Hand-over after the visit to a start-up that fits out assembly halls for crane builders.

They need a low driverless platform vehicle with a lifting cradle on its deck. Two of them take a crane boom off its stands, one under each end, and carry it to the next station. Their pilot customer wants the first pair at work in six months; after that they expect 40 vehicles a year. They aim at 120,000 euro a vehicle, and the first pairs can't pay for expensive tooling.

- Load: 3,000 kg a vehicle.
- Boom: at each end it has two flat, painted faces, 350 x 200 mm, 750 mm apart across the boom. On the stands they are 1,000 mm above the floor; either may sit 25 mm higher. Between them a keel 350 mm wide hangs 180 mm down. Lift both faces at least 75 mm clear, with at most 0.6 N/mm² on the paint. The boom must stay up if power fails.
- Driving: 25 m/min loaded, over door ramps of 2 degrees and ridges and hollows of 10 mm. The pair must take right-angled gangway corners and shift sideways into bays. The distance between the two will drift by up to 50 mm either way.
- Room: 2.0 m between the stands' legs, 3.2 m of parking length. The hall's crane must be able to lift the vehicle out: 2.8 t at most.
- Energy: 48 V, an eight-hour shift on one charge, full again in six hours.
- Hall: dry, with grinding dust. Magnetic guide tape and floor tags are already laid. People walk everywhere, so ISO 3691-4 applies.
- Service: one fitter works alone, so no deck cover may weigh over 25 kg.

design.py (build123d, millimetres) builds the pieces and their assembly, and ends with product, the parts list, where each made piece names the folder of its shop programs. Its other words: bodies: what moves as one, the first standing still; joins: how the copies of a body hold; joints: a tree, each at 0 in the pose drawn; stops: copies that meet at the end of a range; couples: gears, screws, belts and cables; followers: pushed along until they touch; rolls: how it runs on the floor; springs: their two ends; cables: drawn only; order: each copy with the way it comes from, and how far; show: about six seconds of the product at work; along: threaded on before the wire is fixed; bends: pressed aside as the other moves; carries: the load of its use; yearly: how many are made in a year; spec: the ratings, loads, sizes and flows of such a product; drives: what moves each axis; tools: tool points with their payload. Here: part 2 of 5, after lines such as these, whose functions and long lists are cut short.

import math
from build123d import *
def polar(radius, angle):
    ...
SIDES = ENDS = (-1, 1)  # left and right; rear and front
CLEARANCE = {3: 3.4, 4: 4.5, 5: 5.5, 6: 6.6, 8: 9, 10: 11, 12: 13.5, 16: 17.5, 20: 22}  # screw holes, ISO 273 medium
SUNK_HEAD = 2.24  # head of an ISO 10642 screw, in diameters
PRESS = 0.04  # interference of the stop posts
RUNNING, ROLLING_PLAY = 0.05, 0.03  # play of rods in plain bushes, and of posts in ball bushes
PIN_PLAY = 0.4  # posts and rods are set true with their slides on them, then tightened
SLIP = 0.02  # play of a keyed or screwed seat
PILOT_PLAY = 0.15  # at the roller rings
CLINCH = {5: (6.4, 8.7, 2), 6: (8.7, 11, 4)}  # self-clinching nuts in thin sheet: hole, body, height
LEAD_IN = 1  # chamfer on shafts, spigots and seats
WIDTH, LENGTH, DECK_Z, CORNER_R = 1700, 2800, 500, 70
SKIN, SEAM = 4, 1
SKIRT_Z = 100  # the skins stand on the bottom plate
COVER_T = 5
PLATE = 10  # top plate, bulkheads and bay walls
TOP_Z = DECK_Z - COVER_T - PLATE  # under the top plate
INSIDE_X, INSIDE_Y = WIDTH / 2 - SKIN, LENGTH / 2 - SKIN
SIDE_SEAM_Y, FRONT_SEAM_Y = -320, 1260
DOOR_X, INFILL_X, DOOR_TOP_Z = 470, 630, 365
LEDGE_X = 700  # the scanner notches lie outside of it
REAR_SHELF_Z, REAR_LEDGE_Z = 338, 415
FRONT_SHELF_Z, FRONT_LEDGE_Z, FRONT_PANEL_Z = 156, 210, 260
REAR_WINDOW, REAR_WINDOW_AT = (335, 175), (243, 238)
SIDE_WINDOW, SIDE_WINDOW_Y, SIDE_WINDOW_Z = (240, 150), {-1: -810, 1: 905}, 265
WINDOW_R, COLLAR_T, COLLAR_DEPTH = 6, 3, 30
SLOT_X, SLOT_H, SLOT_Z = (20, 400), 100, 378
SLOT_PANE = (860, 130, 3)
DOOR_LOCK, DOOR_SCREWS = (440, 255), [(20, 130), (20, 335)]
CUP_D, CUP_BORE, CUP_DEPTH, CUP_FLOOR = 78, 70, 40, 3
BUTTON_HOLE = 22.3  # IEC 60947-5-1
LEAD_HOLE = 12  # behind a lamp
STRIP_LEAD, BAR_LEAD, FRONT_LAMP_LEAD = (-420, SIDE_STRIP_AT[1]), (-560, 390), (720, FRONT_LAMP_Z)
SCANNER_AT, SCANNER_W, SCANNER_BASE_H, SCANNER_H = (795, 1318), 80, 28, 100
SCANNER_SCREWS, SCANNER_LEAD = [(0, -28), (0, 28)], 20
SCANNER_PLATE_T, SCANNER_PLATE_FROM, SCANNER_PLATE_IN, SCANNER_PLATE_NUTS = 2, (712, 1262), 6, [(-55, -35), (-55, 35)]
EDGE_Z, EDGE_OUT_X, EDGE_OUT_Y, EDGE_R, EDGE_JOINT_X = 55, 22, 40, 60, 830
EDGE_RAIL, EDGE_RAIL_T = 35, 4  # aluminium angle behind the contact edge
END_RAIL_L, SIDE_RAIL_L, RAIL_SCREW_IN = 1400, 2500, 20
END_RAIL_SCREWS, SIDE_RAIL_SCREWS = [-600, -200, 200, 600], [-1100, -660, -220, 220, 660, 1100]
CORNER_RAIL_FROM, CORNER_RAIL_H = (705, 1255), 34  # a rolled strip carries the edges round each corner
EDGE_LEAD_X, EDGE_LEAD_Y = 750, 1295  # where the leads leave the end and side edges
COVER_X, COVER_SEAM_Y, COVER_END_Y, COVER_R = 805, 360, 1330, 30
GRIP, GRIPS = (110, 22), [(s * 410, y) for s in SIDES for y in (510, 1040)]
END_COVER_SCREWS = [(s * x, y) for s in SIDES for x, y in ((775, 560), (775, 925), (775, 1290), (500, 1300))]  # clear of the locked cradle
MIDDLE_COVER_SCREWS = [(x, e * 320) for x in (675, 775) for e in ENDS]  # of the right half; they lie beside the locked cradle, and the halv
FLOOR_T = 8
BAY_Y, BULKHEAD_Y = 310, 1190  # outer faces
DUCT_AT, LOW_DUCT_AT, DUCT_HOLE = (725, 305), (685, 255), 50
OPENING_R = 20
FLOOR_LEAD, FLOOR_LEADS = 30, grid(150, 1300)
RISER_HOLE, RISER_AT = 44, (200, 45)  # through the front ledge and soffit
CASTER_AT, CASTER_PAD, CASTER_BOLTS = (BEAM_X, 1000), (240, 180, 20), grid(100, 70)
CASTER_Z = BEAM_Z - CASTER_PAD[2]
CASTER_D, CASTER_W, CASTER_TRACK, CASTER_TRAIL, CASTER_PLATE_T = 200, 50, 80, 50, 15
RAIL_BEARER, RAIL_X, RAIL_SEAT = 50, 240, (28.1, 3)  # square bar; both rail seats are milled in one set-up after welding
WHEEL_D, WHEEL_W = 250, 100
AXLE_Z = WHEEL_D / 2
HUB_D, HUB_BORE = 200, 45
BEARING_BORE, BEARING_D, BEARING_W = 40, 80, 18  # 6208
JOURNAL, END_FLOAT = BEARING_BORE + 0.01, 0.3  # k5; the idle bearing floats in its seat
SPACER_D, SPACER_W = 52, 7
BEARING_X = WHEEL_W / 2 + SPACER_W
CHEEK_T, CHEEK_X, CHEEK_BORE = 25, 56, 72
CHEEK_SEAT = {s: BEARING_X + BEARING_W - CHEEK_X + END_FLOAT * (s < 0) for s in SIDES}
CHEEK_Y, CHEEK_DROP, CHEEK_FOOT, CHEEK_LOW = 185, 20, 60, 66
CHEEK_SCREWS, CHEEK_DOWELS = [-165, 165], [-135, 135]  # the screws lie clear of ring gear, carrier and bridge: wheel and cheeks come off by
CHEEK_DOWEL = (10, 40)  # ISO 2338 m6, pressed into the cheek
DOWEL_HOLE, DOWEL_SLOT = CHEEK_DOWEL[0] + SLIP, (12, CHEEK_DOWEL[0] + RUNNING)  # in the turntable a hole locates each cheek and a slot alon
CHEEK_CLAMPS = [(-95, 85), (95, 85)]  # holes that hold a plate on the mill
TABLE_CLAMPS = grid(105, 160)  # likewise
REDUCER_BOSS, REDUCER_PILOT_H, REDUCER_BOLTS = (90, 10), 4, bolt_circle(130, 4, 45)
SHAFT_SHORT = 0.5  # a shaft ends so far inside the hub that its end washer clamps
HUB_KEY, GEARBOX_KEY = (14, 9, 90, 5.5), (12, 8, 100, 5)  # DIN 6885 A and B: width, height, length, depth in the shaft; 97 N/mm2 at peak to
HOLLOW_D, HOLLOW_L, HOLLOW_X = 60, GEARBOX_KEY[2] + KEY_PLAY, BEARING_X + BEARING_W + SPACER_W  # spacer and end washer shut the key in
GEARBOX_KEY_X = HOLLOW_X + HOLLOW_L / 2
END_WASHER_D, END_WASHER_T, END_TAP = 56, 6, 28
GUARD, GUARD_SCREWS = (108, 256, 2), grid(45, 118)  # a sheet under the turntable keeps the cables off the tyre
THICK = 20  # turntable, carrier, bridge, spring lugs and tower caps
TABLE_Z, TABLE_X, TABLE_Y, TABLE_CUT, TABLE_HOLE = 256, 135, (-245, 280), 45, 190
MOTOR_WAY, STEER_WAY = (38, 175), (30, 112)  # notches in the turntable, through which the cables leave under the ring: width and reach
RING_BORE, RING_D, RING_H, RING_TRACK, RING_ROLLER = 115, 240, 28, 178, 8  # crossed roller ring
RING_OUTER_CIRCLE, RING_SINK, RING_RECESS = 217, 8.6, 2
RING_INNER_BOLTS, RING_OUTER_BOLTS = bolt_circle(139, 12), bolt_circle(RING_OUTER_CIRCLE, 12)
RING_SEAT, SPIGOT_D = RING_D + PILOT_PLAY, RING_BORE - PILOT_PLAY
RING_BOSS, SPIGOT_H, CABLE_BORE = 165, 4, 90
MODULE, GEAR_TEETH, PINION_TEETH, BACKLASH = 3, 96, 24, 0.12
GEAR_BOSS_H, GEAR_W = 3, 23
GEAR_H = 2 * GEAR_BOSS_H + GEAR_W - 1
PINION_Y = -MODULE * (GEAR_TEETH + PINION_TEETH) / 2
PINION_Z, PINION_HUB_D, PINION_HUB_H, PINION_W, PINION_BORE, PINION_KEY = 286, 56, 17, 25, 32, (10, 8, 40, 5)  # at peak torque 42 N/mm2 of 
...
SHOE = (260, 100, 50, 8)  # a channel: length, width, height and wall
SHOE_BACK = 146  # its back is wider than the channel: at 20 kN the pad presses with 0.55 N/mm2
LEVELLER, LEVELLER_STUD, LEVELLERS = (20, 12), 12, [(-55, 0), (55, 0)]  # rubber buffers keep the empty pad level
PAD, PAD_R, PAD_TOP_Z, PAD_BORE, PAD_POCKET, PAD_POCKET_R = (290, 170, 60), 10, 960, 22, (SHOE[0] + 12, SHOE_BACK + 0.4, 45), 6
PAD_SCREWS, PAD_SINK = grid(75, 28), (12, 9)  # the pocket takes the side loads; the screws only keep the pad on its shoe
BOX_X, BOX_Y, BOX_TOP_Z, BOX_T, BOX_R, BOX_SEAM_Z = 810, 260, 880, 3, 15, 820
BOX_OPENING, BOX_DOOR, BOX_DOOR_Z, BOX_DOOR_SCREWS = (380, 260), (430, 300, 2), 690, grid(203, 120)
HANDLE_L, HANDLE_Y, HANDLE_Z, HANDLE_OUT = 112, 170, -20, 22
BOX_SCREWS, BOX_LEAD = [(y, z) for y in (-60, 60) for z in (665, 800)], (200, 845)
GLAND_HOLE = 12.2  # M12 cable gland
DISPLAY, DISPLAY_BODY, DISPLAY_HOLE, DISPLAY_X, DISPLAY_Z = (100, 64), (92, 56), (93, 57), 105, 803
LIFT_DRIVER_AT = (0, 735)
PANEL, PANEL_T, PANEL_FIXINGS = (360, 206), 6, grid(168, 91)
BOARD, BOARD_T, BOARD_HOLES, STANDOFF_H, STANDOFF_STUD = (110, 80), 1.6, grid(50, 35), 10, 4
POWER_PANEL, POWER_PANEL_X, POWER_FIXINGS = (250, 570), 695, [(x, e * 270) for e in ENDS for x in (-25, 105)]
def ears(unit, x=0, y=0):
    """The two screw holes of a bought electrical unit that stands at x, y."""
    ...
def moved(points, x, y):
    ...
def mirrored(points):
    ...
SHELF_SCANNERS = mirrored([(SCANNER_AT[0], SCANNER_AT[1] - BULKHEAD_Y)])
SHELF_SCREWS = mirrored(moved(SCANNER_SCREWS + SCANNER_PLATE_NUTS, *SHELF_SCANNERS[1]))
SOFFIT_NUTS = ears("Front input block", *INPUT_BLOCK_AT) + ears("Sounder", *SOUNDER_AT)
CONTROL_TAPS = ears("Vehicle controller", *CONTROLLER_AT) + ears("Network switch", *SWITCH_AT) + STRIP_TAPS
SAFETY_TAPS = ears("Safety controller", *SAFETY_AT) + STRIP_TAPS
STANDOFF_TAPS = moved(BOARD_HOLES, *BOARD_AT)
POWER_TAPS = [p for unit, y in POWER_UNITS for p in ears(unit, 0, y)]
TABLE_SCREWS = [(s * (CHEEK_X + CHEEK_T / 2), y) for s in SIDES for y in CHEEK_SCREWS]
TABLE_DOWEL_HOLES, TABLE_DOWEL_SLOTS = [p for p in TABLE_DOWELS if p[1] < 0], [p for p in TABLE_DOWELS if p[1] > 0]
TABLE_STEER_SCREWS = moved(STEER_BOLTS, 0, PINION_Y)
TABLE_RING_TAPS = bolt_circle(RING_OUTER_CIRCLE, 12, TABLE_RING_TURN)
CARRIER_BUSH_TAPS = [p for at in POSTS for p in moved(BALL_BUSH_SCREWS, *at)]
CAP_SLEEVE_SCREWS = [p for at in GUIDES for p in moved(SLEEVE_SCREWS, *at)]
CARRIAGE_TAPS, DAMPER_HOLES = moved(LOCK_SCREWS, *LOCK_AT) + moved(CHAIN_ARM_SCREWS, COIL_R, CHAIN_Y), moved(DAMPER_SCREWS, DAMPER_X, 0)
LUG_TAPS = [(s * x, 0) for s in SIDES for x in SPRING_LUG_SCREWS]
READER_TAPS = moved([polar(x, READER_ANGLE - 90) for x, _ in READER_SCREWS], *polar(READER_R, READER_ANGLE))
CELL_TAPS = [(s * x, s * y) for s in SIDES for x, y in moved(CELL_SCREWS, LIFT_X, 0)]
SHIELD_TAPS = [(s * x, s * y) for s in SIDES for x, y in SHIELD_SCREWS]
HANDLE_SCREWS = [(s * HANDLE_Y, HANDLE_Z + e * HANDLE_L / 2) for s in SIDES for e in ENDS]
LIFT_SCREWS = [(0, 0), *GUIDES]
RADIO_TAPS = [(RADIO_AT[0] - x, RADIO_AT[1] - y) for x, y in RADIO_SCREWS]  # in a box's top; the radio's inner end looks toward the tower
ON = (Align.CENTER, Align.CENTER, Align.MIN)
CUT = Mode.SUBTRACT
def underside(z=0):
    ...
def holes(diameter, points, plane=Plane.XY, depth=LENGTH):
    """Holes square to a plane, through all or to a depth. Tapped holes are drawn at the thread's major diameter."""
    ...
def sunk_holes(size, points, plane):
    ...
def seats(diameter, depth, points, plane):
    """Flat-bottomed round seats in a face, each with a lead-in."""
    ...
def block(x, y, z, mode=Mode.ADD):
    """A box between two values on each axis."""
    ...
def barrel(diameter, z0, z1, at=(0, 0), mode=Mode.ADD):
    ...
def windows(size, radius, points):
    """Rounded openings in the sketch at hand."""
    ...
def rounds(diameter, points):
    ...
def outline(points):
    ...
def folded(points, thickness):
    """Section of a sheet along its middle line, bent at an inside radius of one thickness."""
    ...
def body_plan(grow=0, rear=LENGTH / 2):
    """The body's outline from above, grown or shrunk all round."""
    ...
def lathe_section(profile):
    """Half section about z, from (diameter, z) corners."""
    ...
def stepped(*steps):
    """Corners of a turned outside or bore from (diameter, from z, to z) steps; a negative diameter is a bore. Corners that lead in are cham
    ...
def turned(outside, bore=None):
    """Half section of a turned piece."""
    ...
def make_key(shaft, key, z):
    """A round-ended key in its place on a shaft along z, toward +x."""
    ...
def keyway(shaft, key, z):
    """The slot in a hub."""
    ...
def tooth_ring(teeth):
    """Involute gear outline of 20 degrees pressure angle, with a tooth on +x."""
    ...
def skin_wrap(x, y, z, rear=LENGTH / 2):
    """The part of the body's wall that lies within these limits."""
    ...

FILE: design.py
def rear_door(side):
    x0, x1, z0, z1 = side * SEAM, side * (DOOR_X - SEAM), SKIRT_Z + SEAM, DOOR_TOP_Z - SEAM
    with BuildPart() as door:
        block((x0, x1), (-SKIN, 0), (z0, z1))
        with BuildSketch(Plane.XZ):
            with Locations((side * REAR_WINDOW_AT[0], REAR_WINDOW_AT[1])):
                RectangleRounded(*REAR_WINDOW, WINDOW_R)
        extrude(amount=SKIN, mode=CUT)
        holes(CLEARANCE[6], [(side * DOOR_LOCK[0], DOOR_LOCK[1])], Plane.XZ)
        sunk_holes(5, [(side * x, z) for x, z in DOOR_SCREWS], Plane.XZ.offset(SKIN))  # painted flush heads
    return door.part


def make_left_door():
    return rear_door(-1)


def make_right_door():
    return rear_door(1)


def collar(size):
    """A flat bar bent round a window, which gives it its reveal."""
    with BuildPart() as bar:
        with BuildSketch():
            RectangleRounded(size[0] + 2 * COLLAR_T, size[1] + 2 * COLLAR_T, WINDOW_R + COLLAR_T)
            RectangleRounded(*size, WINDOW_R, mode=CUT)
            with Locations((0, -size[1] / 2)):
                Rectangle(SEAM, 4 * COLLAR_T, mode=CUT)
        extrude(amount=COLLAR_DEPTH)
    return bar.part


def make_rear_collar():
    return collar(REAR_WINDOW)


def make_side_collar():
    return collar(SIDE_WINDOW)


CUP_OUTSIDE = stepped((CUP_D, 0, CUP_DEPTH))


def make_button_cup():
    with BuildPart() as cup:
        revolve(turned(CUP_OUTSIDE), Axis.Z)
        barrel(CUP_BORE, CUP_FLOOR, CUP_DEPTH, mode=CUT)
        Hole(BUTTON_HOLE / 2)
    return cup.part


NOSE_DEPTH = INSIDE_Y - BULKHEAD_Y


def nose_plan():
    """The room between a bulkhead (y = 0) and the end skin."""
    with BuildSketch() as plan:
        with Locations((0, -BULKHEAD_Y)):
            add(body_plan(-SKIN))
        Rectangle(WIDTH, LENGTH, align=(Align.CENTER, Align.MIN), mode=Mode.INTERSECT)
    return plan.sketch


def ledge(shelf_z, top_z):
    """A hat section: the floor of the scanner slot, with a lower shelf for the scanner at each end."""
    half = [(LEDGE_X - SKIN / 2, top_z - SKIN / 2), (LEDGE_X - SKIN / 2, shelf_z - SKIN / 2), (INSIDE_X, shelf_z - SKIN / 2)]
    with BuildPart() as sheet:
        extrude(Plane.XZ * folded([(-x, z) for x, z in half[::-1]] + half, SKIN), NOSE_DEPTH, dir=(0, 1, 0))
        extrude(nose_plan(), DECK_Z, mode=Mode.INTERSECT)
        holes(CLEARANCE[5], SHELF_SCREWS)
        holes(SCANNER_LEAD, SHELF_SCANNERS)
    return sheet.part


def make_rear_ledge():
    return ledge(REAR_SHELF_Z, REAR_LEDGE_Z)


def make_front_ledge():
    with BuildPart() as sheet:
        add(ledge(FRONT_SHELF_Z, FRONT_LEDGE_Z))
        holes(RISER_HOLE, [RISER_AT])
    return sheet.part


def make_scanner_plate():
    """In the front right corner, centred on z = 0; turned round or over it fits the others."""
    with BuildPart() as plate:
        with BuildSketch():
            add(body_plan(-SCANNER_PLATE_IN))
            with Locations(SCANNER_PLATE_FROM):
                Rectangle(WIDTH, LENGTH, align=(Align.MIN, Align.MIN), mode=Mode.INTERSECT)
            rounds(CLEARANCE[5], moved(SCANNER_SCREWS, *SCANNER_AT))
            rounds(CLINCH[5][0], moved(SCANNER_PLATE_NUTS, *SCANNER_AT))
            rounds(SCANNER_LEAD, [SCANNER_AT])
        extrude(amount=SCANNER_PLATE_T / 2, both=True)
    return plate.part


def make_front_soffit():
    with BuildPart() as sheet:
        extrude(nose_plan(), SKIN)
        holes(RISER_HOLE, [RISER_AT])
        holes(CLINCH[5][0], SOFFIT_NUTS)
    return sheet.part


def make_front_panel():
    with BuildPart() as sheet:
        add(skin_wrap((-WIDTH, WIDTH), (FRONT_SEAM_Y, LENGTH), (FRONT_PANEL_Z, TOP_Z)))
        with BuildSketch(Plane.XZ):
            with Locations((0, SLOT_Z)):
                SlotOverall(2 * SLOT_X[1], SLOT_H)
                Rectangle(2 * SLOT_X[0], SLOT_H, mode=CUT)
        extrude(amount=-LENGTH, mode=CUT)
        holes(LEAD_HOLE, mirrored([FRONT_LAMP_LEAD]), Plane.XZ)
    return sheet.part


def make_front_skirt():
    with BuildPart() as sheet:
        add(skin_wrap((-WIDTH, WIDTH), (FRONT_SEAM_Y, LENGTH), (SKIRT_Z, FRONT_LEDGE_Z)))
        for side in SIDES:
            block((side * LEDGE_X, side * WIDTH), (0, LENGTH), (FRONT_SHELF_Z, DECK_Z), CUT)
    return sheet.part


def make_slot_pane():
    with BuildPart() as pane:
        with BuildSketch():
            RectangleRounded(*SLOT_PANE[:2], WINDOW_R)
        extrude(amount=SLOT_PANE[2])
    return pane.part


def make_end_cover():
    with BuildPart() as cover:
        with BuildSketch() as shape:
            add(outline([(-COVER_X, COVER_SEAM_Y + SEAM), (COVER_X, COVER_SEAM_Y + SEAM), (COVER_X, COVER_END_Y), (-COVER_X, COVER_END_Y)]))
            fillet(shape.vertices().group_by(Axis.Y)[-1], COVER_R)
            with Locations(*GRIPS):
                SlotOverall(*GRIP, mode=CUT)
        extrude(amount=-COVER_T)
        sunk_holes(6, END_COVER_SCREWS, Plane.XY)
    return cover.part


def make_middle_cover():
    with BuildPart() as cover:
        with BuildSketch():
            with Locations((SEAM, 0)):
                Rectangle(COVER_X - SEAM, 2 * (COVER_SEAM_Y - SEAM), align=(Align.MIN, Align.CENTER))
            SlotCenterToCenter(2 * SLIDE, DECK_SLOT, rotation=90, mode=CUT)  # the swivel hub's way
            rounds(RELEASE_WAY, [LOCK_AT])
        extrude(amount=-COVER_T)
        sunk_holes(6, MIDDLE_COVER_SCREWS, Plane.XY)
    return cover.part


def edge_rail(length, screws):
    """An angle along x: its leg toward +y is screwed under the bottom plate, the other carries the contact edge."""
    with BuildPart() as rail:
        block((-length / 2, length / 2), (0, EDGE_RAIL), (0, EDGE_RAIL))
        block((-length / 2, length / 2), (EDGE_RAIL_T, EDGE_RAIL), (EDGE_RAIL_T, EDGE_RAIL), CUT)
        holes(CLEARANCE[6], [(x, RAIL_SCREW_IN) for x in screws])
    return rail.part


def make_end_rail():
    return edge_rail(END_RAIL_L, END_RAIL_SCREWS)


def make_side_rail():
    return edge_rail(SIDE_RAIL_L, SIDE_RAIL_SCREWS)


def make_corner_rail():
    """At the front right corner, centred on z = 0; turned round or over it fits the others."""
    with BuildPart() as rail:
        add(skin_wrap((CORNER_RAIL_FROM[0], WIDTH), (CORNER_RAIL_FROM[1], LENGTH), (-CORNER_RAIL_H / 2, CORNER_RAIL_H / 2)))
        holes(LEAD_HOLE, [(EDGE_LEAD_X, 0)], Plane.XZ)
        holes(LEAD_HOLE, [(EDGE_LEAD_Y, 0)], Plane.YZ)
    return rail.part


def contact_edge(x, y):
    with BuildPart() as edge:
        with BuildSketch(Plane.XY.offset(EDGE_Z)):
            RectangleRounded(WIDTH + 2 * EDGE_OUT_X, LENGTH + 2 * EDGE_OUT_Y, EDGE_R)
        extrude(amount=SKIRT_Z - EDGE_Z)
        fillet(edge.edges().filter_by(Axis.Z, reverse=True), 18)
        extrude(body_plan(), DECK_Z, mode=CUT)
        block(x, y, (0, DECK_Z), Mode.INTERSECT)
    return edge.part


def make_end_edge():
    return contact_edge((SEAM - EDGE_JOINT_X, EDGE_JOINT_X - SEAM), (0, LENGTH))


def make_side_edge():
    return contact_edge((EDGE_JOINT_X + SEAM, WIDTH), (-LENGTH, LENGTH))


# ================================================================ drive unit
HUB_OUTSIDE = stepped((HUB_D, -WHEEL_W / 2, WHEEL_W / 2))
HUB_INSIDE = stepped((-HUB_BORE, -WHEEL_W / 2, WHEEL_W / 2))


def make_wheel_hub():
    with BuildPart() as hub:
        revolve(turned(HUB_OUTSIDE, HUB_INSIDE), Axis.Z)
        keyway(HUB_BORE, HUB_KEY, (-WHEEL_W, WHEEL_W))
    return hub.part


AXLE_END = HOLLOW_X + HOLLOW_L - SHAFT_SHORT
AXLE_OUTSIDE = stepped((JOURNAL, -BEARING_X - BEARING_W, -BEARING_X), (SPACER_D, -BEARING_X, -WHEEL_W / 2), (HUB_BORE - SLIP, -WHEEL_W / 2, WHEEL_W / 2 - SHAFT_SHORT),
                       (JOURNAL, WHEEL_W / 2 - SHAFT_SHORT, BEARING_X + BEARING_W), (BEARING_BORE - SLIP, BEARING_X + BEARING_W, AXLE_END))
AXLE_OUTSIDE[-3] = (BEARING_BORE - SLIP, BEARING_X + BEARING_W + 2 * LEAD_IN)  # a long lead onto the journal
GEARBOX_SLOT = (*GEARBOX_KEY[:2], HOLLOW_L + GEARBOX_KEY[0], GEARBOX_KEY[3])  # it runs out at the axle's end


def make_axle():
    with BuildPart() as axle:
        revolve(turned(AXLE_OUTSIDE), Axis.Z)
        add(make_key(HUB_BORE, HUB_KEY, 0), mode=CUT)
        add(make_key(BEARING_BORE, GEARBOX_SLOT, GEARBOX_KEY_X), mode=CUT)
        holes(12, [(0, 0)], Plane.XY.offset(AXLE_END), END_TAP)
    return axle.part


SPACER_OUTSIDE, SPACER_INSIDE = stepped((SPACER_D, 0, SPACER_W)), stepped((-BEARING_BORE - 0.2, 0, SPACER_W))


def make_axle_spacer():
    with BuildPart() as ring:
        revolve(turned(SPACER_OUTSIDE, SPACER_INSIDE), Axis.Z)
    return ring.part


def thick_washer(diameter):
    with BuildPart() as washer:
        Cylinder(diameter / 2, END_WASHER_T, align=ON)
        Hole(CLEARANCE[12] / 2)
    return washer.part


def make_end_washer():
    return thick_washer(END_WASHER_D)


def make_rebound_washer():
    return thick_washer(REBOUND_D)


CHEEK_TOP = TABLE_Z - AXLE_Z
CHEEK_DOWEL_DEPTH = CHEEK_DOWEL[1] - THICK + 2


def cheek_face(side):
    """A cheek's inner face (x = 0), looking at the wheel; the axle is the x axis."""
    return Plane((0, 0, 0), x_dir=(0, -side, 0), z_dir=(-side, 0, 0))


def cheek(side):
    top, half = Plane.XY.offset(CHEEK_TOP), [(CHEEK_FOOT, -CHEEK_LOW), (CHEEK_Y, CHEEK_TOP - CHEEK_DROP), (CHEEK_Y, CHEEK_TOP)]
    with BuildPart() as plate:
        with BuildSketch(Plane.YZ) as shape:
            add(outline(half + [(-y, z) for y, z in half[::-1]]))
            fillet(shape.vertices().group_by(Axis.Y)[0], 20)
            rounds(CHEEK_BORE, [(0, 0)])
        extrude(amount=side * CHEEK_T)
        seats(BEARING_D, CHEEK_SEAT[side], [(0, 0)], cheek_face(side))
        holes(CLEARANCE[6], CHEEK_CLAMPS, Plane.YZ)
        holes(12, [(side * CHEEK_T / 2, y) for y in CHEEK_SCREWS], top, END_TAP)
        holes(CHEEK_DOWEL[0], [(side * CHEEK_T / 2, y) for y in CHEEK_DOWELS], top, CHEEK_DOWEL_DEPTH)
    return plate.part


def make_idle_cheek():
    return cheek(-1)


def make_drive_cheek():
    """Its bore, in line with the bearing's seat, takes the gearbox's pilot."""
    with BuildPart() as plate:
        add(cheek(1))
        holes(10, REDUCER_BOLTS, Plane.YZ)
    return plate.part


def make_tyre_guard():
    with BuildPart() as guard:
        with BuildSketch():
            RectangleRounded(*GUARD[:2], WINDOW_R)
            rounds(CLEARANCE[5], GUARD_SCREWS)
        extrude(amount=GUARD[2])
    return guard.part

def make_turntable():
    with BuildPart() as plate:
        with BuildSketch() as shape:
            add(outline([(-TABLE_X, TABLE_Y[0]), (TABLE_X, TABLE_Y[0]), (TABLE_X, TABLE_Y[1]), (-TABLE_X, TABLE_Y[1])]))
            chamfer(shape.vertices(), TABLE_CUT)
            rounds(TABLE_HOLE, [(0, 0)])
            windows(MOTOR_WAY, WINDOW_R, [(0, MOTOR_WAY[1] / 2)])
            windows(STEER_WAY[::-1], WINDOW_R, [(-STEER_WAY[1] / 2, 0)])
            fillet([v for v in shape.vertices() if abs(math.hypot(v.X, v.Y) - TABLE_HOLE / 2) < 0.01 and (v.X < 0 or v.Y > 0.1)], WINDOW_R)
        extrude(amount=THICK)
        seats(STEER_PILOT, THICK, [(0, PINION_Y)], Plane.XY.offset(THICK))
        seats(RING_SEAT, RING_RECESS, [(0, 0)], Plane.XY.offset(THICK))
        holes(8, TABLE_RING_TAPS + TABLE_STEER_SCREWS)
        holes(5, GUARD_SCREWS)
        holes(CLEARANCE[12], TABLE_SCREWS)
        holes(DOWEL_HOLE, TABLE_DOWEL_HOLES)
        with BuildSketch():
            with Locations(*TABLE_DOWEL_SLOTS):
                SlotOverall(*DOWEL_SLOT, rotation=90)
        extrude(amount=THICK, mode=CUT)
        holes(CLEARANCE[6], TABLE_CLAMPS)
        holes(STOP_SHANK, [(0, STOP_R)])
    return plate.part


GEAR_FACE = (GEAR_BOSS_H, GEAR_BOSS_H + GEAR_W)
GEAR_OUTSIDE = stepped((SPIGOT_D, -SPIGOT_H, 0), (RING_BOSS, 0, GEAR_H), (SPIGOT_D, GEAR_H, GEAR_H + SPIGOT_H))
GEAR_INSIDE = stepped((-CABLE_BORE, -SPIGOT_H, GEAR_H + SPIGOT_H))


def make_ring_gear():
    with BuildPart() as gear:
        revolve(turned(GEAR_OUTSIDE, GEAR_INSIDE), Axis.Z)
        holes(CLEARANCE[8], RING_INNER_BOLTS)
        with BuildSketch(Plane.XY.offset(GEAR_FACE[0])):
            add(tooth_ring(GEAR_TEETH))
            rounds(RING_BOSS, [(0, 0)])
        extrude(amount=GEAR_W)
    return gear.part


PINION_FACE = (PINION_HUB_H, PINION_HUB_H + PINION_W)
PINION_INSIDE = stepped((-PINION_BORE, 0, PINION_FACE[1]))


def make_pinion():
    with BuildPart() as pinion:
        barrel(PINION_HUB_D, 0, PINION_HUB_H)
        with BuildSketch(Plane.XY.offset(PINION_HUB_H)):
            add(tooth_ring(PINION_TEETH))
        extrude(amount=PINION_W)
        revolve(turned(PINION_INSIDE), Axis.Z, mode=CUT)
        keyway(PINION_BORE, PINION_KEY, (0, PINION_FACE[1]))
        holes(6, [(0, PINION_SCREW_Z)], Plane.YZ.offset(-PINION_HUB_D / 2), PINION_HUB_D / 2)  # set screw, opposite the key
    return pinion.part


STOP_OUTSIDE = stepped((STOP_SHANK + PRESS, -STOP_SHANK_L, 0), (STOP_D, 0, STOP_H))


def make_stop_post():
    with BuildPart() as post:
        revolve(turned(STOP_OUTSIDE), Axis.Z)
    return post.part


def make_carrier():
    with BuildPart() as plate:
        with BuildSketch():
            RectangleRounded(*CARRIER, CARRIER_R)
            windows((CARRIER_NOTCH[0], 2 * CARRIER_NOTCH[1]), OPENING_R, [(0, e * CARRIER[1] / 2) for e in ENDS])
            rounds(POST_HOLE, POSTS)
        extrude(amount=THICK)
        seats(RING_BORE, THICK, [(0, 0)], underside())
        seats(BALL_BUSH_D, BALL_BUSH_SEAT, POSTS, underside())
        holes(10, CARRIER_BUSH_TAPS)
        holes(CLEARANCE[8], RING_INNER_BOLTS)
        holes(STOP_SHANK, CARRIER_STOPS)
        holes(12, LIMIT_SWITCHES)
    return plate.part


def make_rib(length):
    with BuildPart() as bar:
        Box(length, RIB_T, RIB_H, align=ON)
    return bar.part


POST_OUTSIDE = stepped((POST_D - ROLLING_PLAY, 0, POST_SHOULDER), (POST_HEAD_D, POST_SHOULDER, POST_L))


def make_suspension_post():
    with BuildPart() as post:
        revolve(turned(POST_OUTSIDE), Axis.Z)
        fillet(post.edges().filter_by(GeomType.CIRCLE).filter_by_position(Axis.Z, POST_SHOULDER - 0.1, POST_SHOULDER + 0.1).sort_by(SortBy.RADIUS)[0], POST_BLEND)
        holes(12, [(0, 0)], depth=END_TAP)
        holes(POST_BOLT, [(0, 0)], Plane.XY.offset(POST_L), POST_TAP)
    return post.part


def coil(diameter, wire, length):
    with BuildPart() as spring:
        Cylinder(diameter / 2, length, align=ON)
        Hole(diameter / 2 - wire)
    return spring.part


def make_suspension_spring():
    return coil(SPRING_D, SPRING_WIRE, SPRING_L)


def make_rebound_ring():
    with BuildPart() as ring:
        Cylinder(REBOUND_D / 2, REBOUND_T, align=ON)
        Hole(REBOUND_BORE / 2)
    return ring.part


def make_bridge():
    with BuildPart() as plate:
        with BuildSketch():
            RectangleRounded(*BRIDGE, 10)
            windows(BRIDGE_OPENING, 2 * OPENING_R, [(0, 0)])
        extrude(amount=THICK)
        seats(POST_HEAD_D + PIN_PLAY, POST_RECESS, POSTS, underside())
        holes(CLEARANCE[POST_BOLT], POSTS)
        holes(CLEARANCE[12], BRIDGE_BOLTS)
        holes(CLEARANCE[6], BRIDGE_CLAMPS)
    return plate.part


# ================================================================ slide and swivel
def make_carriage_plate():
    with BuildPart() as plate:
        with BuildSketch():
            RectangleRounded(*CARRIAGE, 10)
            Circle(CARRIAGE_ROUND / 2)
            with Locations(*mirrored([(CARRIAGE[0] / 2, 0)])):
                Rectangle(2 * LUG_NOTCH[0], LUG_NOTCH[1], mode=CUT)
            rounds(TABLE_HOLE, [(0, 0)])
        extrude(amount=CARRIAGE_T)
        with Locations(*mirrored([(RAIL_X, 0)])):
            Box(BLOCK_LANE[0], CARRIAGE[1], BLOCK_LANE[1], align=ON, mode=CUT)
        for diameter, depth in (SWIVEL_SEAT, SWIVEL_RELIEF):  # the ring's own chamfer leads it in
            barrel(diameter, CARRIAGE_T - depth, CARRIAGE_T, mode=CUT)
        holes(12, SWIVEL_BOLTS)
        holes(8, LUG_TAPS)
        holes(CLEARANCE[10], CARRIAGE_SCREWS)
        holes(CLEARANCE[8], DAMPER_HOLES)
        holes(LOCK_D, [LOCK_AT])
        holes(LEAD_HOLE, [READER_LEAD])
        holes(CLEARANCE[6], CARRIAGE_CLAMPS)
        holes(6, CARRIAGE_TAPS, depth=CARRIAGE_TAP_DEPTH)
        holes(5, READER_TAPS)
    return plate.part


STOP_BUFFER_TAP = STOP_BUFFER_SEAT[1] + LEVELLER_STUD + 3


def make_stop_block():
    """Its face is z = 0, about the buffer's axis; +y is up."""
    wide, high, long = STOP_BLOCK
    with BuildPart() as bar:
        block((-wide / 2, wide / 2), (-STOP_BUFFER_Z, high - STOP_BUFFER_Z), (-long, 0))
        barrel(STOP_BUFFER_SEAT[0], -STOP_BUFFER_SEAT[1], 0, mode=CUT)
        holes(6, [(0, 0)], depth=STOP_BUFFER_TAP)
    return bar.part


def make_lock_guide():
    with BuildPart() as bar:
        Box(*LOCK_GUIDE, align=ON)
        holes(LOCK_D, [(0, 0)])
    return bar.part


def make_chain_arm():
    """An angle under the carriage plate (z = 0); the fork in its upright (y = 0) takes the energy chain's moving end."""
    (wide, long, high), t = CHAIN_ARM, CHAIN_ARM_T
    with BuildPart() as arm:
        extrude(Plane.YZ * folded([(long, -t / 2), (t / 2, -t / 2), (t / 2, -high)], t), wide / 2, both=True)
        with BuildSketch(Plane.XZ):
            with Locations((0, CHAIN_Z - CARRIAGE_Z - CHAIN_D / 2)):
                SlotCenterToCenter(CHAIN_D, CHAIN_D + SEAM, rotation=90)
        extrude(amount=-t, mode=CUT)
        holes(CLEARANCE[6], CHAIN_ARM_SCREWS)
    return arm.part


SWIVEL_HUB_OUTSIDE = stepped((SWIVEL_SPIGOT_D, -SPIGOT_H, 0), (SWIVEL_HUB_D, 0, HUB_H), (SWIVEL_SPIGOT_D, HUB_H, HUB_H + SPIGOT_H))
SWIVEL_HUB_INSIDE = stepped((-SWIVEL_HUB_BORE, -SPIGOT_H, HUB_H + SPIGOT_H))


def make_swivel_hub():
    with BuildPart() as hub:
        revolve(turned(SWIVEL_HUB_OUTSIDE, SWIVEL_HUB_INSIDE), Axis.Z)
        holes(CLEARANCE[12], HUB_BOLTS)
        holes(HUB_DOWEL[0], HUB_DOWELS, Plane.XY.offset(HUB_H), HUB_DOWEL_DEPTH)
    return hub.part


def make_stop_arm():
    with BuildPart() as arm:
        with BuildSketch() as shape:
            Circle(STOP_ARM_R)
            add(outline([(0, 0), *[polar(3 * STOP_ARM_R, s * STOP_ARM_ARC / 2) for s in SIDES]]), mode=Mode.INTERSECT)
            Circle(STOP_DISC_D / 2)
            fillet([v for v in shape.vertices() if abs(v.Y) > 1], STOP_ARM_BLEND)
            rounds(SWIVEL_HUB_D + PILOT_PLAY, [(0, 0)])
            rounds(LOCK_HOLE, [LOCK_AT])
        extrude(amount=STOP_ARM_T)
    return arm.part


BUFFER_Z = CARRIAGE_Z + CARRIAGE_T / 2
BRACKET_RODS, BRACKET_FEET = mirrored([(ROD_X, ROD_Z - BEARER_Z)]), mirrored([(RAIL_X, BRACKET_SCREW)])
BRACKET_BUFFERS, BRACKET_SENSOR = mirrored([(BUFFER_X, BUFFER_Z - BEARER_Z)]), ears("Slide sensor", SLIDE_SENSOR_X, SLIDE_SENSOR_Z - BEARER_Z)
BRACKET_DAMPER = mirrored([(DAMPER_X, DAMPER_Z - BEARER_Z)])  # one of the two is used at each end


def make_slide_bracket():
    """Its upright's inner face is y = 0, its foot lies toward +y."""
    with BuildPart() as bracket:
        block((-BRACKET_L / 2, BRACKET_L / 2), (0, BRACKET_FOOT), (0, BRACKET_H))
        block((-BRACKET_L / 2, BRACKET_L / 2), (BRACKET_T, BRACKET_FOOT), (BRACKET_T, BRACKET_H), CUT)
        with Locations(*[Plane.XZ.location * Pos(*p) for p in BRACKET_RODS]):
            CounterSinkHole(ROD_END_D / 2, ROD_END_D / 2 + LEAD_IN, counter_sink_angle=90)
        holes(CLEARANCE[8], BRACKET_DAMPER, Plane.XZ)
        holes(6, BRACKET_BUFFERS, Plane.XZ)
        holes(5, BRACKET_SENSOR, Plane.XZ)
        holes(CLEARANCE[10], BRACKET_FEET)
    return bracket.part


ROD_END = BRACKET_Y + BRACKET_T - SHAFT_SHORT
ROD_OUTSIDE = stepped((ROD_END_D - PIN_PLAY, -ROD_END, -BRACKET_Y), (ROD_D, -BRACKET_Y, -THICK / 2), (ROD_COLLAR_D, -THICK / 2, THICK / 2),
                      (ROD_D, THICK / 2, BRACKET_Y), (ROD_END_D - PIN_PLAY, BRACKET_Y, ROD_END))


def make_spring_rod():
    with BuildPart() as rod:
        revolve(turned(ROD_OUTSIDE), Axis.Z)
        for end in ENDS:
            holes(12, [(0, 0)], Plane.XY.offset(end * ROD_END), ROD_TAP)
    return rod.part


SPRING_LUG_HOLES, SPRING_LUG_TOP = [(x - ROD_X, 0) for x in SPRING_LUG_SCREWS], THICK / 2 + SPRING_LUG_T


def make_spring_lug():
    """An eye round the rod (the y axis), with a tongue in the carriage plate's notch and an arm that lies on the plate."""
    tongue = CARRIAGE[0] / 2 - LUG_NOTCH[0] + SEAM - ROD_X
    with BuildPart() as lug:
        with BuildSketch(Plane.XZ):
            Circle(SPRING_LUG_R)
            add(outline([(0, -THICK / 2), (0, SPRING_LUG_TOP), (-SPRING_LUG_ARM, SPRING_LUG_TOP), (-SPRING_LUG_ARM, THICK / 2), (tongue, THICK / 2), (tongue, -THICK / 2)]))
            rounds(ROD_COLLAR_D + 3, [(0, 0)])
        extrude(amount=THICK / 2, both=True)
        holes(CLEARANCE[8], SPRING_LUG_HOLES)
    return lug.part


def make_centring_spring():
    return coil(CENTRE_D, CENTRE_WIRE, CENTRE_L)


SEAT_L = SEAT_T + SEAT_SPIGOT[1]
SEAT_OUTSIDE, SEAT_INSIDE = stepped((CENTRE_D, 0, SEAT_T), (SEAT_SPIGOT[0], SEAT_T, SEAT_L)), stepped((-SEAT_BORE, 0, SEAT_L))


def make_spring_seat():
    with BuildPart() as seat:
        revolve(turned(SEAT_OUTSIDE, SEAT_INSIDE), Axis.Z)
    return seat.part


# ================================================================ cradle
def make_swivel_plate():
    waist, wing = BASE_X - 5, BOX_Y + 2
    right = [(waist, -SWIVEL_WAIST_Y), (waist, -wing), (BOX_X, -wing), (BOX_X, wing), (waist, wing), (waist, SWIVEL_WAIST_Y)]
    with BuildPart() as plate:
        with BuildSketch() as shape:
            add(outline(right + [(-x, -y) for x, y in right]))
            fillet(shape.vertices(), 8)
            rounds(SWIVEL_BORE + 0.4, [(0, 0)])
            windows(SWIVEL_WINDOW, OPENING_R, SWIVEL_WINDOWS)
        extrude(amount=BASE_T)
        sunk_holes(12, HUB_BOLTS, Plane.XY.offset(BASE_T))  # the cradle's base lies over their heads
        holes(HUB_DOWEL[0], HUB_DOWELS)
        holes(RELEASE_HOLE, [LOCK_AT])
        holes(12, BASE_BOLTS)
        holes(BASE_DOWEL[0], BASE_DOWELS)
    return plate.part


def make_cradle_base():
    with BuildPart() as plate:
        with BuildSketch():
            RectangleRounded(2 * BASE_X, 2 * BASE_Y, 10)
            rounds(BASE_HOLE, [(0, 0)])  # for the cables
            rounds(CLEARANCE[12], BASE_BOLTS)
        extrude(amount=BASE_T)
        holes(BASE_DOWEL[0], BASE_DOWELS)
        holes(RELEASE_HOLE, [LOCK_AT])
        holes(10, CELL_TAPS)
        holes(8, SHIELD_TAPS)
    return plate.part


V_TAPS, V_TAP_DEPTH = [(s * x, 0) for s in SIDES for x, y in CAP_SCREWS if y > 0], 18
MOTOR_X, MOTOR_Z = LIFT_X + WORM_X, JACK_Z + WORM_Z


def make_v_plate():
    half = [(BASE_X, TOWER_Z), (BASE_X, V_TOP_Z), (NOTCH_X, V_TOP_Z), (NOTCH_X, NOTCH_Z), (THROAT_X, THROAT_Z), (THROAT_X, THROAT_FLOOR_Z)]
    with BuildPart() as plate:
        with BuildSketch(Plane.XZ) as shape:
            add(outline(half + [(-x, z) for x, z in half[::-1]]))
            fillet(shape.vertices().filter_by_position(Axis.Y, THROAT_FLOOR_Z, NOTCH_Z), 6)
            windows((MOTOR_HOLE, MOTOR_HOLE), WINDOW_R, [(MOTOR_X, MOTOR_Z)])
            rounds(MOTOR_LEAD, [(MOTOR_X, MOTOR_LEAD_Z)])
        extrude(amount=V_T / 2, both=True)
        holes(6, V_TAPS, Plane.XY.offset(V_TOP_Z), V_TAP_DEPTH)
    return plate.part


def make_throat_tie():
    with BuildPart() as tie:
        Box(TIE[0], V_T, TIE[1], align=ON)
    return tie.part


def make_gusset():
    long, high = GUSSET_Y - V_Y, V_TOP_Z - TOWER_Z
    with BuildPart() as gusset:
        extrude(Plane.YZ * outline([(0, 0), (long, 0), (long, GUSSET_TOE), (GUSSET_TIP, high), (0, high)]), V_T / 2, both=True)
        holes(GUSSET_HOLE, GUSSET_HOLES, Plane.YZ)
    return gusset.part


def make_tower_wall():
    with BuildPart() as wall:
        block((-TOWER_WALL_T, 0), (V_T - V_Y, V_Y - V_T), (TOWER_Z, V_TOP_Z))
        holes(TOWER_LEAD, TOWER_LEADS, Plane.YZ)
        holes(8, BOX_SCREWS, Plane.YZ)
    return wall.part


def make_v_liner():
    out, down = SKIN, SKIN * (math.hypot(1, V_SLOPE) - V_SLOPE)  # its middle lies one thickness behind the notch
    with BuildPart() as liner:
        section = folded([(NOTCH_X + out, V_TOP_Z), (NOTCH_X + out, NOTCH_Z - down), (THROAT_X + out, THROAT_Z - down), (THROAT_X + out, LINER_END_Z)], SKIN)
        extrude(Plane.XZ * section, V_Y - V_T, both=True)
    return liner.part


def make_motor_shield():
    x, y, low = SHIELD_X - SKIN / 2, SHIELD_Y - SKIN / 2, TOWER_Z + 3 * SKIN
    free = SHIELD_X - SHIELD_TOP_W
    with BuildPart() as shield:
        extrude(Plane.XY.offset(low) * folded([(x, V_Y + 2), (x, y), (free, y)], SKIN), SHIELD_TOP_Z - low, dir=(0, 0, 1))
        taper = [(free, low), (SHIELD_X - SHIELD_FOOT_W, low), (SHIELD_X - SHIELD_FOOT_W, SHIELD_ANKLE_Z), (free, SHIELD_KNEE_Z)]
        extrude(Plane.XZ * outline(taper), SHIELD_Y, dir=(0, 1, 0), mode=CUT)
        foot = folded([(x, low), (x, TOWER_Z + SKIN / 2), (SHIELD_X + SHIELD_FLANGE, TOWER_Z + SKIN / 2)], SKIN)
        extrude(Plane.XZ.offset(-V_Y - 20) * foot, SHIELD_Y - V_Y - 40, dir=(0, 1, 0))
        holes(CLEARANCE[8], SHIELD_SCREWS)
    return shield.part


CAP_HOLES = moved(CAP_SCREWS, -LIFT_X, 0)


def make_tower_cap():
    with BuildPart() as cap:
        block((NOTCH_X - LIFT_X, BASE_X - LIFT_X), (-V_Y, V_Y), (0, THICK))
        holes(CAP_HOLE, [(0, 0)])
        seats(SLEEVE_D, THICK, GUIDES, underside())
        sunk_holes(6, CAP_SLEEVE_SCREWS, Plane.XY.offset(THICK))
        holes(CLEARANCE[6], CAP_HOLES)
    return cap.part


SLEEVE_OUTSIDE = stepped((SLEEVE_D - 2 * SLIP, -SLEEVE_PILOT, 0), (SLEEVE_FLANGE_D, 0, SLEEVE_FLANGE_T), (SLEEVE_D, SLEEVE_FLANGE_T, SLEEVE_L))
SLEEVE_INSIDE = stepped((-GUIDE_BUSH[0], -SLEEVE_PILOT, SLEEVE_L))


def make_guide_sleeve():
    with BuildPart() as sleeve:
        revolve(turned(SLEEVE_OUTSIDE, SLEEVE_INSIDE), Axis.Z)
        holes(6, SLEEVE_SCREWS)
    return sleeve.part


def rocker_face(end):
    """A long side of the lift plate, about the pad's pin."""
    return Plane((0, end * LIFT_PLATE[1] / 2, ROCKER_Z), x_dir=(1, 0, 0), z_dir=(0, end, 0))


LEVELLER_TAP = LEVELLER_STUD + 3


def make_lift_plate():
    top = Plane.XY.offset(LIFT_PLATE[2])
    with BuildPart() as plate:
        Box(*LIFT_PLATE, align=ON)
        seats(GUIDE_D, LIFT_RECESS, GUIDES, underside())
        seats(RAM_D + 1, LIFT_RECESS, [(0, 0)], underside())
        with Locations(*[top.location * Pos(*p) for p in LIFT_SCREWS]):
            CounterBoreHole(CLEARANCE[12] / 2, LIFT_SINK[0] / 2, LIFT_SINK[1])
        holes(6, LEVELLERS, top, LEVELLER_TAP)
        for end in ENDS:
            holes(ROCKER_PIN[0], [(0, 0)], rocker_face(end), ROCKER_DEPTH)
    return plate.part


GUIDE_OUTSIDE = stepped((GUIDE_D - RUNNING, -GUIDE_L, 0))


def make_guide_rod():
    with BuildPart() as rod:
        revolve(turned(GUIDE_OUTSIDE), Axis.Z)
        holes(12, [(0, 0)], depth=END_TAP)
    return rod.part


def make_pad_shoe():
    """The channel lies on its wide back, z = 0; in use its flanges hang astride the lift plate."""
    long, wide, high, wall = SHOE
    with BuildPart() as shoe:
        Box(long, wide, high, align=ON)
        Box(long, SHOE_BACK, wall, align=ON)
        block((-long / 2, long / 2), (wall - wide / 2, wide / 2 - wall), (wall, high), CUT)
        holes(ROCKER_HOLE, [(0, high - ROCKER_Z)], Plane.XZ)
        holes(PAD_BORE, LIFT_SCREWS)
        holes(6, PAD_SCREWS)
    return shoe.part


PAD_CHAMFER = 4


def make_load_pad():
    with BuildPart() as pad:
        with BuildSketch():
            RectangleRounded(*PAD[:2], PAD_R)
        extrude(amount=PAD[2])
        chamfer(pad.edges().group_by(Axis.Z)[-1], PAD_CHAMFER)
        with BuildSketch():
            RectangleRounded(*PAD_POCKET[:2], PAD_POCKET_R)
        extrude(amount=PAD_POCKET[2], mode=CUT)
        holes(PAD_BORE, LIFT_SCREWS)  # for the screws of ram and guide rods
        with Locations(*[(x, y, PAD[2]) for x, y in PAD_SCREWS]):
            CounterBoreHole(CLEARANCE[6] / 2, PAD_SINK[0] / 2, PAD_SINK[1])
    return pad.part


BOX_W = BOX_X - BASE_X
BOX_DOOR_NUTS = moved(BOX_DOOR_SCREWS, 0, BOX_DOOR_Z)


def box_section(inset):
    """Section of a deck box across the vehicle, whose inner wall's outside is x = 0."""
    with BuildSketch() as section:
        add(outline([(inset, BASE_Z), (BOX_W - inset, BASE_Z), (BOX_W - inset, BOX_TOP_Z - inset), (inset, BOX_TOP_Z - inset)]))
        fillet(section.vertices().group_by(Axis.Y)[-1], BOX_R - inset)
    return section.sketch


def make_box_shell():
    with BuildPart() as shell:
        with BuildSketch(Plane.XZ):
            add(box_section(0))
            add(box_section(BOX_T), mode=CUT)
        extrude(amount=BOX_Y, both=True)
        block((0, BOX_T), (-BOX_Y, BOX_Y), (BASE_Z, BOX_SEAM_Z), CUT)  # the back is welded in here
        with BuildSketch(Plane.YZ.offset(BOX_W)):
            with Locations((0, BOX_DOOR_Z)):
                RectangleRounded(*BOX_OPENING, WINDOW_R)
        extrude(amount=-BOX_T, mode=CUT)
        holes(CLINCH[5][0], BOX_DOOR_NUTS, Plane.YZ.offset(BOX_W), BOX_T)
        holes(CLINCH[5][0], RADIO_TAPS, Plane.XY.offset(BOX_TOP_Z), BOX_T)
        holes(GLAND_HOLE, [BOX_LEAD], Plane.YZ, BOX_T)
    return shell.part


def make_box_back():
    with BuildPart() as back:
        block((0, BOX_T), (-BOX_Y, BOX_Y), (BASE_Z, BOX_SEAM_Z))
        holes(TOWER_LEAD, TOWER_LEADS, Plane.YZ)
        holes(CLEARANCE[8], BOX_SCREWS, Plane.YZ)
        holes(CLINCH[5][0], ears("Lift driver", *LIFT_DRIVER_AT), Plane.YZ)
    return back.part


def make_box_end():
    with BuildPart() as end:
        with BuildSketch(Plane.XZ):
            add(box_section(BOX_T))
            with Locations((DISPLAY_X, DISPLAY_Z)):
                Rectangle(*DISPLAY_HOLE, mode=CUT)
        extrude(amount=BOX_T / 2, both=True)
    return end.part

def make_box_door():
    with BuildPart() as door:
        with BuildSketch():
            RectangleRounded(*BOX_DOOR[:2], WINDOW_R)
            rounds(CLEARANCE[5], BOX_DOOR_SCREWS + HANDLE_SCREWS)
        extrude(amount=BOX_DOOR[2])
    return door.part


# ================================================================ electrical panels and the lamp board
def make_control_panel():
    with BuildPart() as panel:
        with BuildSketch():
            RectangleRounded(*PANEL, WINDOW_R)
            rounds(CLEARANCE[6], PANEL_FIXINGS)
        extrude(amount=PANEL_T)
        holes(5, CONTROL_TAPS)
    return panel.part


def make_safety_panel():
    with BuildPart() as panel:
        with BuildSketch():
            RectangleRounded(*PANEL, WINDOW_R)
            rounds(CLEARANCE[6], PANEL_FIXINGS)
        extrude(amount=PANEL_T)
        holes(5, SAFETY_TAPS)
        holes(3, STANDOFF_TAPS)
    return panel.part


def make_power_panel():
    with BuildPart() as panel:
        with BuildSketch():
            RectangleRounded(*POWER_PANEL, WINDOW_R)
            rounds(CLEARANCE[6], POWER_FIXINGS)
        extrude(amount=PANEL_T)
        holes(5, POWER_TAPS)
    return panel.part


BOARD_HOLE = 3.2


def make_lamp_board():
    with BuildPart() as board:
        with BuildSketch():
            Rectangle(*BOARD)
            rounds(BOARD_HOLE, BOARD_HOLES)
        extrude(amount=BOARD_T)
    return board.part


# ================================================================ bought: fasteners
CAP_HEAD = {3: (5.5, 2.5), 5: (8.5, 4), 6: (10, 5), 8: (13, 6), 10: (16, 8), 12: (18, 10)}  # head, key
HEX_HEAD = {12: (18, 7.5), 16: (24, 10), 20: (30, 12.5)}  # across flats, height
SUNK_KEY = {5: 3, 6: 4, 12: 8}
WASHER = (37, 21, 3)  # M20
BUTTON_HEAD = {5: (9.5, 2.75, 3), 6: (10.5, 3.3, 4)}  # head, height, key


def hexagon(across, z0, z1, mode=Mode.ADD):
    with BuildSketch() as shape:
        RegularPolygon(across / 2, 6, major_radius=False)
    extrude(Pos(0, 0, z0) * shape.sketch, z1 - z0, mode=mode)


def make_cap_screw(d, length):
    with BuildPart() as screw:
        barrel(d, -length, 0)
        barrel(CAP_HEAD[d][0], 0, d)
        hexagon(CAP_HEAD[d][1], 0.45 * d, d, CUT)
    return screw.part


def make_hex_bolt(d, length):
    with BuildPart() as bolt:
        barrel(d, -length, 0)
        hexagon(HEX_HEAD[d][0], 0, HEX_HEAD[d][1])
    return bolt.part


def make_sunk_screw(d, length):
    with BuildPart() as screw:
        revolve(lathe_section([(0, 0), (SUNK_HEAD * d, 0), (d, (1 - SUNK_HEAD) * d / 2), (d, -length), (0, -length)]), Axis.Z)
        hexagon(SUNK_KEY[d], -0.4 * d, 0, CUT)
    return screw.part


def make_button_screw(d, length):
    head, high, key = BUTTON_HEAD[d]
    with BuildPart() as screw:
        barrel(head, 0, high)
        fillet(screw.edges().group_by(Axis.Z)[-1], 0.85 * high)
        barrel(d, -length, 0)
        hexagon(key, 0.4 * high, high, CUT)
    return screw.part


def make_set_screw(d, length):
    with BuildPart() as screw:
        barrel(d, -length, 0)
        hexagon(d / 2, -d / 2, 0, CUT)
    return screw.part


def make_sleeve(outer, bore, length):
    with BuildPart() as sleeve:
        barrel(outer, 0, length)
        Hole(bore / 2)
    return sleeve.part


def make_dowel(d, length):
    with BuildPart() as pin:
        barrel(d, 0, length)
        chamfer(pin.edges().filter_by(GeomType.CIRCLE), d / 10)
    return pin.part


def make_rocker_pin():
    with BuildPart() as pin:
        add(make_dowel(ROCKER_PIN[0] + ROCKER_PRESS, ROCKER_PIN[1]))
        holes(PULL_THREAD[0], [(0, 0)], Plane.XY.offset(ROCKER_PIN[1]), PULL_THREAD[1])
    return pin.part


def make_standoff():
    with BuildPart() as standoff:
        hexagon(5.5, 0, STANDOFF_H)
        barrel(3, -STANDOFF_STUD, 0)
        barrel(3, 3, STANDOFF_H, mode=CUT)
    return standoff.part


def make_clinch_nut(d):
    shank, body, high = CLINCH[d]
    with BuildPart() as nut:
        barrel(shank, -0.9, 0)
        barrel(body, 0, high)
        Hole(d / 2)
    return nut.part


def make_lock_nut(high):
    with BuildPart() as nut:
        hexagon(15, 0, high)
        Hole(6)
    return nut.part


GLAND_THREAD_L = 8


def make_cable_gland():
    with BuildPart() as gland:
        barrel(16.7, 5.5, 22)
        fillet(gland.edges().group_by(Axis.Z)[-1], 4)
        barrel(12, -GLAND_THREAD_L, 5.5)
        hexagon(15, 0, 3.5)
        Hole(6.5 / 2)
    return gland.part


def make_blanking_plug():
    with BuildPart() as plug:
        barrel(12, -GLAND_THREAD_L, 0)
        hexagon(15, 0, 3.5)
    return plug.part


GROMMETS = {  # hole, wall and bore
    "Duct grommet": (DUCT_HOLE, PLATE, 42),
    "Floor grommet": (FLOOR_LEAD, FLOOR_T, 22),
    "Riser grommet": (RISER_HOLE, SKIN, 36),
    "Motor grommet": (MOTOR_LEAD, V_T, 22),
    "Tower grommet": (TOWER_LEAD, TOWER_WALL_T + BOX_T, 32),
}


def make_grommet(hole, wall, bore):
    """The push-in kind for thick walls: a flange in front, a tapered bead that springs out behind."""
    half, flange, bead = wall / 2, 1.2 * hole, hole + 2
    with BuildPart() as grommet:
        revolve(lathe_section([(bore, half + 2), (flange, half + 2), (flange, half), (hole, half), (hole, -half), (bead, -half), (hole - 2, -half - 3), (bore, -half - 3)]), Axis.Z)
    return grommet.part


def make_buffer():
    with BuildPart() as buffer:
        Cone(BUFFER_D[0] / 2, BUFFER_D[1] / 2, BUFFER_L, align=ON)
        barrel(6, -BUFFER_STUD, 0)
    return buffer.part


def make_leveller():
    with BuildPart() as buffer:
        barrel(LEVELLER[0], 0, LEVELLER[1])
        barrel(6, -LEVELLER_STUD, 0)
    return buffer.part


def make_handle():
    with BuildPart() as handle:
        with BuildSketch(Plane.YZ) as bow:
            Rectangle(HANDLE_L + 10, HANDLE_OUT, align=(Align.CENTER, Align.MIN))
            fillet(bow.vertices().group_by(Axis.Y)[-1], 10)
            Rectangle(HANDLE_L - 10, HANDLE_OUT - 6, align=(Align.CENTER, Align.MIN), mode=CUT)
        extrude(amount=5, both=True)
        holes(5, [(0, e * HANDLE_L / 2) for e in ENDS], depth=10)
    return handle.part


# ================================================================ bought: bearings, rails, wheels, damper and lock
def race(bore, track, outer, width, ridge, inner):
    """One ring of a rolling bearing; the row of balls or rollers is a ridge on the inner ring."""
    gap, d = (-0.1, bore) if inner else (0.1, outer)
    t = track + gap
    return lathe_section([(d, 0), (t + 4 * gap, 0), (t + 4 * gap, width / 2 - ridge), (t, width / 2 - ridge), (t + 2 * ridge, width / 2),
                          (t, width / 2 + ridge), (t + 4 * gap, width / 2 + ridge), (t + 4 * gap, width), (d, width)])


def make_bearing_outer():
    with BuildPart() as ring:
        revolve(race(BEARING_BORE, 66, BEARING_D, BEARING_W, 3, False), Axis.Z)
    return ring.part


def make_bearing_inner():
    with BuildPart() as ring:
        revolve(race(BEARING_BORE, 66, BEARING_D, BEARING_W, 3, True), Axis.Z)
        for z0, z1 in ((0, 1), (BEARING_W - 1, BEARING_W)):  # the seals lie back from the faces
            revolve(lathe_section([(SPACER_D + 1, z0), (BEARING_D, z0), (BEARING_D, z1), (SPACER_D + 1, z1)]), Axis.Z, mode=CUT)
    return ring.part


def make_ring_outer():
    with BuildPart() as ring:
        revolve(race(RING_BORE, RING_TRACK, RING_D, RING_H, RING_ROLLER, False), Axis.Z)
        with Locations(*[(x, y, RING_H) for x, y in RING_OUTER_BOLTS]):
            CounterBoreHole(CLEARANCE[8] / 2, 7, RING_SINK)
    return ring.part


def make_ring_inner():
    with BuildPart() as ring:
        revolve(race(RING_BORE, RING_TRACK, RING_D, RING_H, RING_ROLLER, True), Axis.Z)
        holes(8, RING_INNER_BOLTS)
    return ring.part


def make_swivel_ring_outer():
    with BuildPart() as ring:
        revolve(race(SWIVEL_BORE, SWIVEL_TRACK, SWIVEL_RING_D, SWIVEL_RING_H, SWIVEL_RIDGE, False), Axis.Z)
        chamfer(ring.edges().filter_by(GeomType.CIRCLE).group_by(SortBy.RADIUS)[-1], SWIVEL_CHAMFER)
        with Locations(*[(x, y, SWIVEL_RING_H) for x, y in SWIVEL_BOLTS]):
            CounterBoreHole(SWIVEL_HOLE / 2, SWIVEL_SINK[0] / 2, SWIVEL_SINK[1])
    return ring.part


def make_swivel_ring_inner():
    with BuildPart() as ring:
        revolve(race(SWIVEL_BORE, SWIVEL_TRACK, SWIVEL_RING_D, SWIVEL_RING_H, SWIVEL_RIDGE, True), Axis.Z)
        chamfer(ring.edges().filter_by(GeomType.CIRCLE).group_by(SortBy.RADIUS)[0], SWIVEL_CHAMFER)
        holes(12, HUB_BOLTS)
    return ring.part


def make_ball_bush():
    """Its flange lies under z = 0, its pilot above."""
    with BuildPart() as bush:
        barrel(BALL_BUSH_D, BALL_BUSH_PILOT - BALL_BUSH_L, BALL_BUSH_PILOT)
        servo_frame(BALL_FLANGE_W, -BALL_FLANGE_T, 0, 11)
        Hole(POST_D / 2)
        with Locations(*[underside(-BALL_FLANGE_T).location * Pos(*p) for p in BALL_BUSH_SCREWS]):
            CounterBoreHole(CLEARANCE[10] / 2, 8.5, BALL_BUSH_SINK, BALL_FLANGE_T)
    return bush.part


def rail_section(play):
    w, n, h = RAIL_W / 2 + play, RAIL_WAIST / 2 + play, RAIL_H
    half = [(w, -play), (w, 0.45 * h), (n, 0.58 * h), (n, 0.68 * h), (w, 0.8 * h), (w, h + play)]
    return Plane.XZ * outline(half + [(-x, z) for x, z in half[::-1]])


def make_profile_rail():
    with BuildPart() as rail:
        extrude(rail_section(0), RAIL_L / 2, both=True)
        with Locations(*[(0, y, RAIL_H) for y in RAIL_SCREWS]):
            CounterBoreHole(CLEARANCE[8] / 2, 7, RAIL_SINK)
    return rail.part


def make_rail_block():
    with BuildPart() as carriage:
        block((-29, 29), (-BLOCK_L / 2, BLOCK_L / 2), (6, BLOCK_H - 2))
        block((-BLOCK_W / 2, BLOCK_W / 2), (-35, 35), (BLOCK_H - BLOCK_FLANGE, BLOCK_H))
        extrude(rail_section(0.1), BLOCK_L, both=True, mode=CUT)
        holes(10, BLOCK_SCREWS, Plane.XY.offset(BLOCK_H), BLOCK_FLANGE)
    return carriage.part


def tread(diameter, width, bore):
    with BuildPart() as tyre:
        Cylinder(diameter / 2, width)
        fillet(tyre.edges().filter_by(GeomType.CIRCLE), 5)
        Hole(bore / 2)
    return tyre.part


def make_tyre():
    return tread(WHEEL_D, WHEEL_W, HUB_D + 0.1)  # with the bond line


CASTER_RIM, CASTER_AXLE, CASTER_RACE = 176, 30, (70, 120, 160, 24, 5)
CASTER_RACE_Z = CASTER_Z - CASTER_PLATE_T - CASTER_RACE[3]


def make_caster_plate():
    with BuildPart() as plate:
        with BuildSketch(Plane.XY.offset(CASTER_Z)):
            RectangleRounded(*CASTER_PAD[:2], 15)
            rounds(CLEARANCE[16], CASTER_BOLTS)
            rounds(CASTER_RACE[1] + 4, [(0, 0)])
        extrude(amount=-CASTER_PLATE_T)
        revolve(Pos(0, 0, CASTER_RACE_Z) * race(*CASTER_RACE, False), Axis.Z)
    return plate.part


def make_caster_fork():
    crown, axle_z = CASTER_D + 8, CASTER_D / 2
    with BuildPart() as fork:
        revolve(Pos(0, 0, CASTER_RACE_Z) * race(*CASTER_RACE, True), Axis.Z)
        barrel(CASTER_RACE[1] - 1, crown, CASTER_RACE_Z)
        barrel(CASTER_RACE[2] - 10, crown, CASTER_RACE_Z - 3)
        with BuildSketch(Plane.YZ) as leg:
            add(outline([(-CASTER_TRAIL - 35, axle_z - 35), (-CASTER_TRAIL + 30, axle_z - 35), (70, crown), (-70, crown)]))
            fillet(leg.vertices().group_by(Axis.Y)[0], 25)
        extrude(amount=(CASTER_TRACK - CASTER_W) / 2 - 3, both=True)
        reach = (CASTER_TRACK + CASTER_W) / 2
        with Locations(Plane.YZ.location * Pos(-CASTER_TRAIL, axle_z)):
            Cylinder(CASTER_AXLE / 2, 2 * reach + 2)
            Cylinder(CASTER_AXLE / 2 + 6, CASTER_TRACK - CASTER_W - 0.4)
            with Locations((0, 0, -reach - 4.2), (0, 0, reach + 4.2)):
                Cylinder(CASTER_AXLE / 2 + 6, 8)  # axle nuts
    return fork.part


def make_caster_wheel():
    half = [(CASTER_AXLE + 0.1, CASTER_W / 2), (66, CASTER_W / 2), (72, 6), (CASTER_RIM - 22, 6), (CASTER_RIM - 16, CASTER_W / 2), (CASTER_RIM, CASTER_W / 2)]
    with BuildPart() as wheel:
        revolve(lathe_section(half + [(d, -z) for d, z in half[::-1]]), Axis.Z)
    return wheel.part


def make_caster_tread():
    return tread(CASTER_D, CASTER_W, CASTER_RIM)


def make_damper_body():
    """Along y, with a block at each end."""
    with BuildPart() as body:
        Cylinder(DAMPER_D / 2, DAMPER_L, rotation=(90, 0, 0))
        with GridLocations(0, DAMPER_L - DAMPER_END[1], 1, 2):
            Box(*DAMPER_END)
        holes(DAMPER_ROD + 0.1, [(0, 0)], Plane.XZ)
        holes(8, DAMPER_SCREWS, Plane.XY.offset(DAMPER_END[2] / 2), DAMPER_TAP)
    return body.part
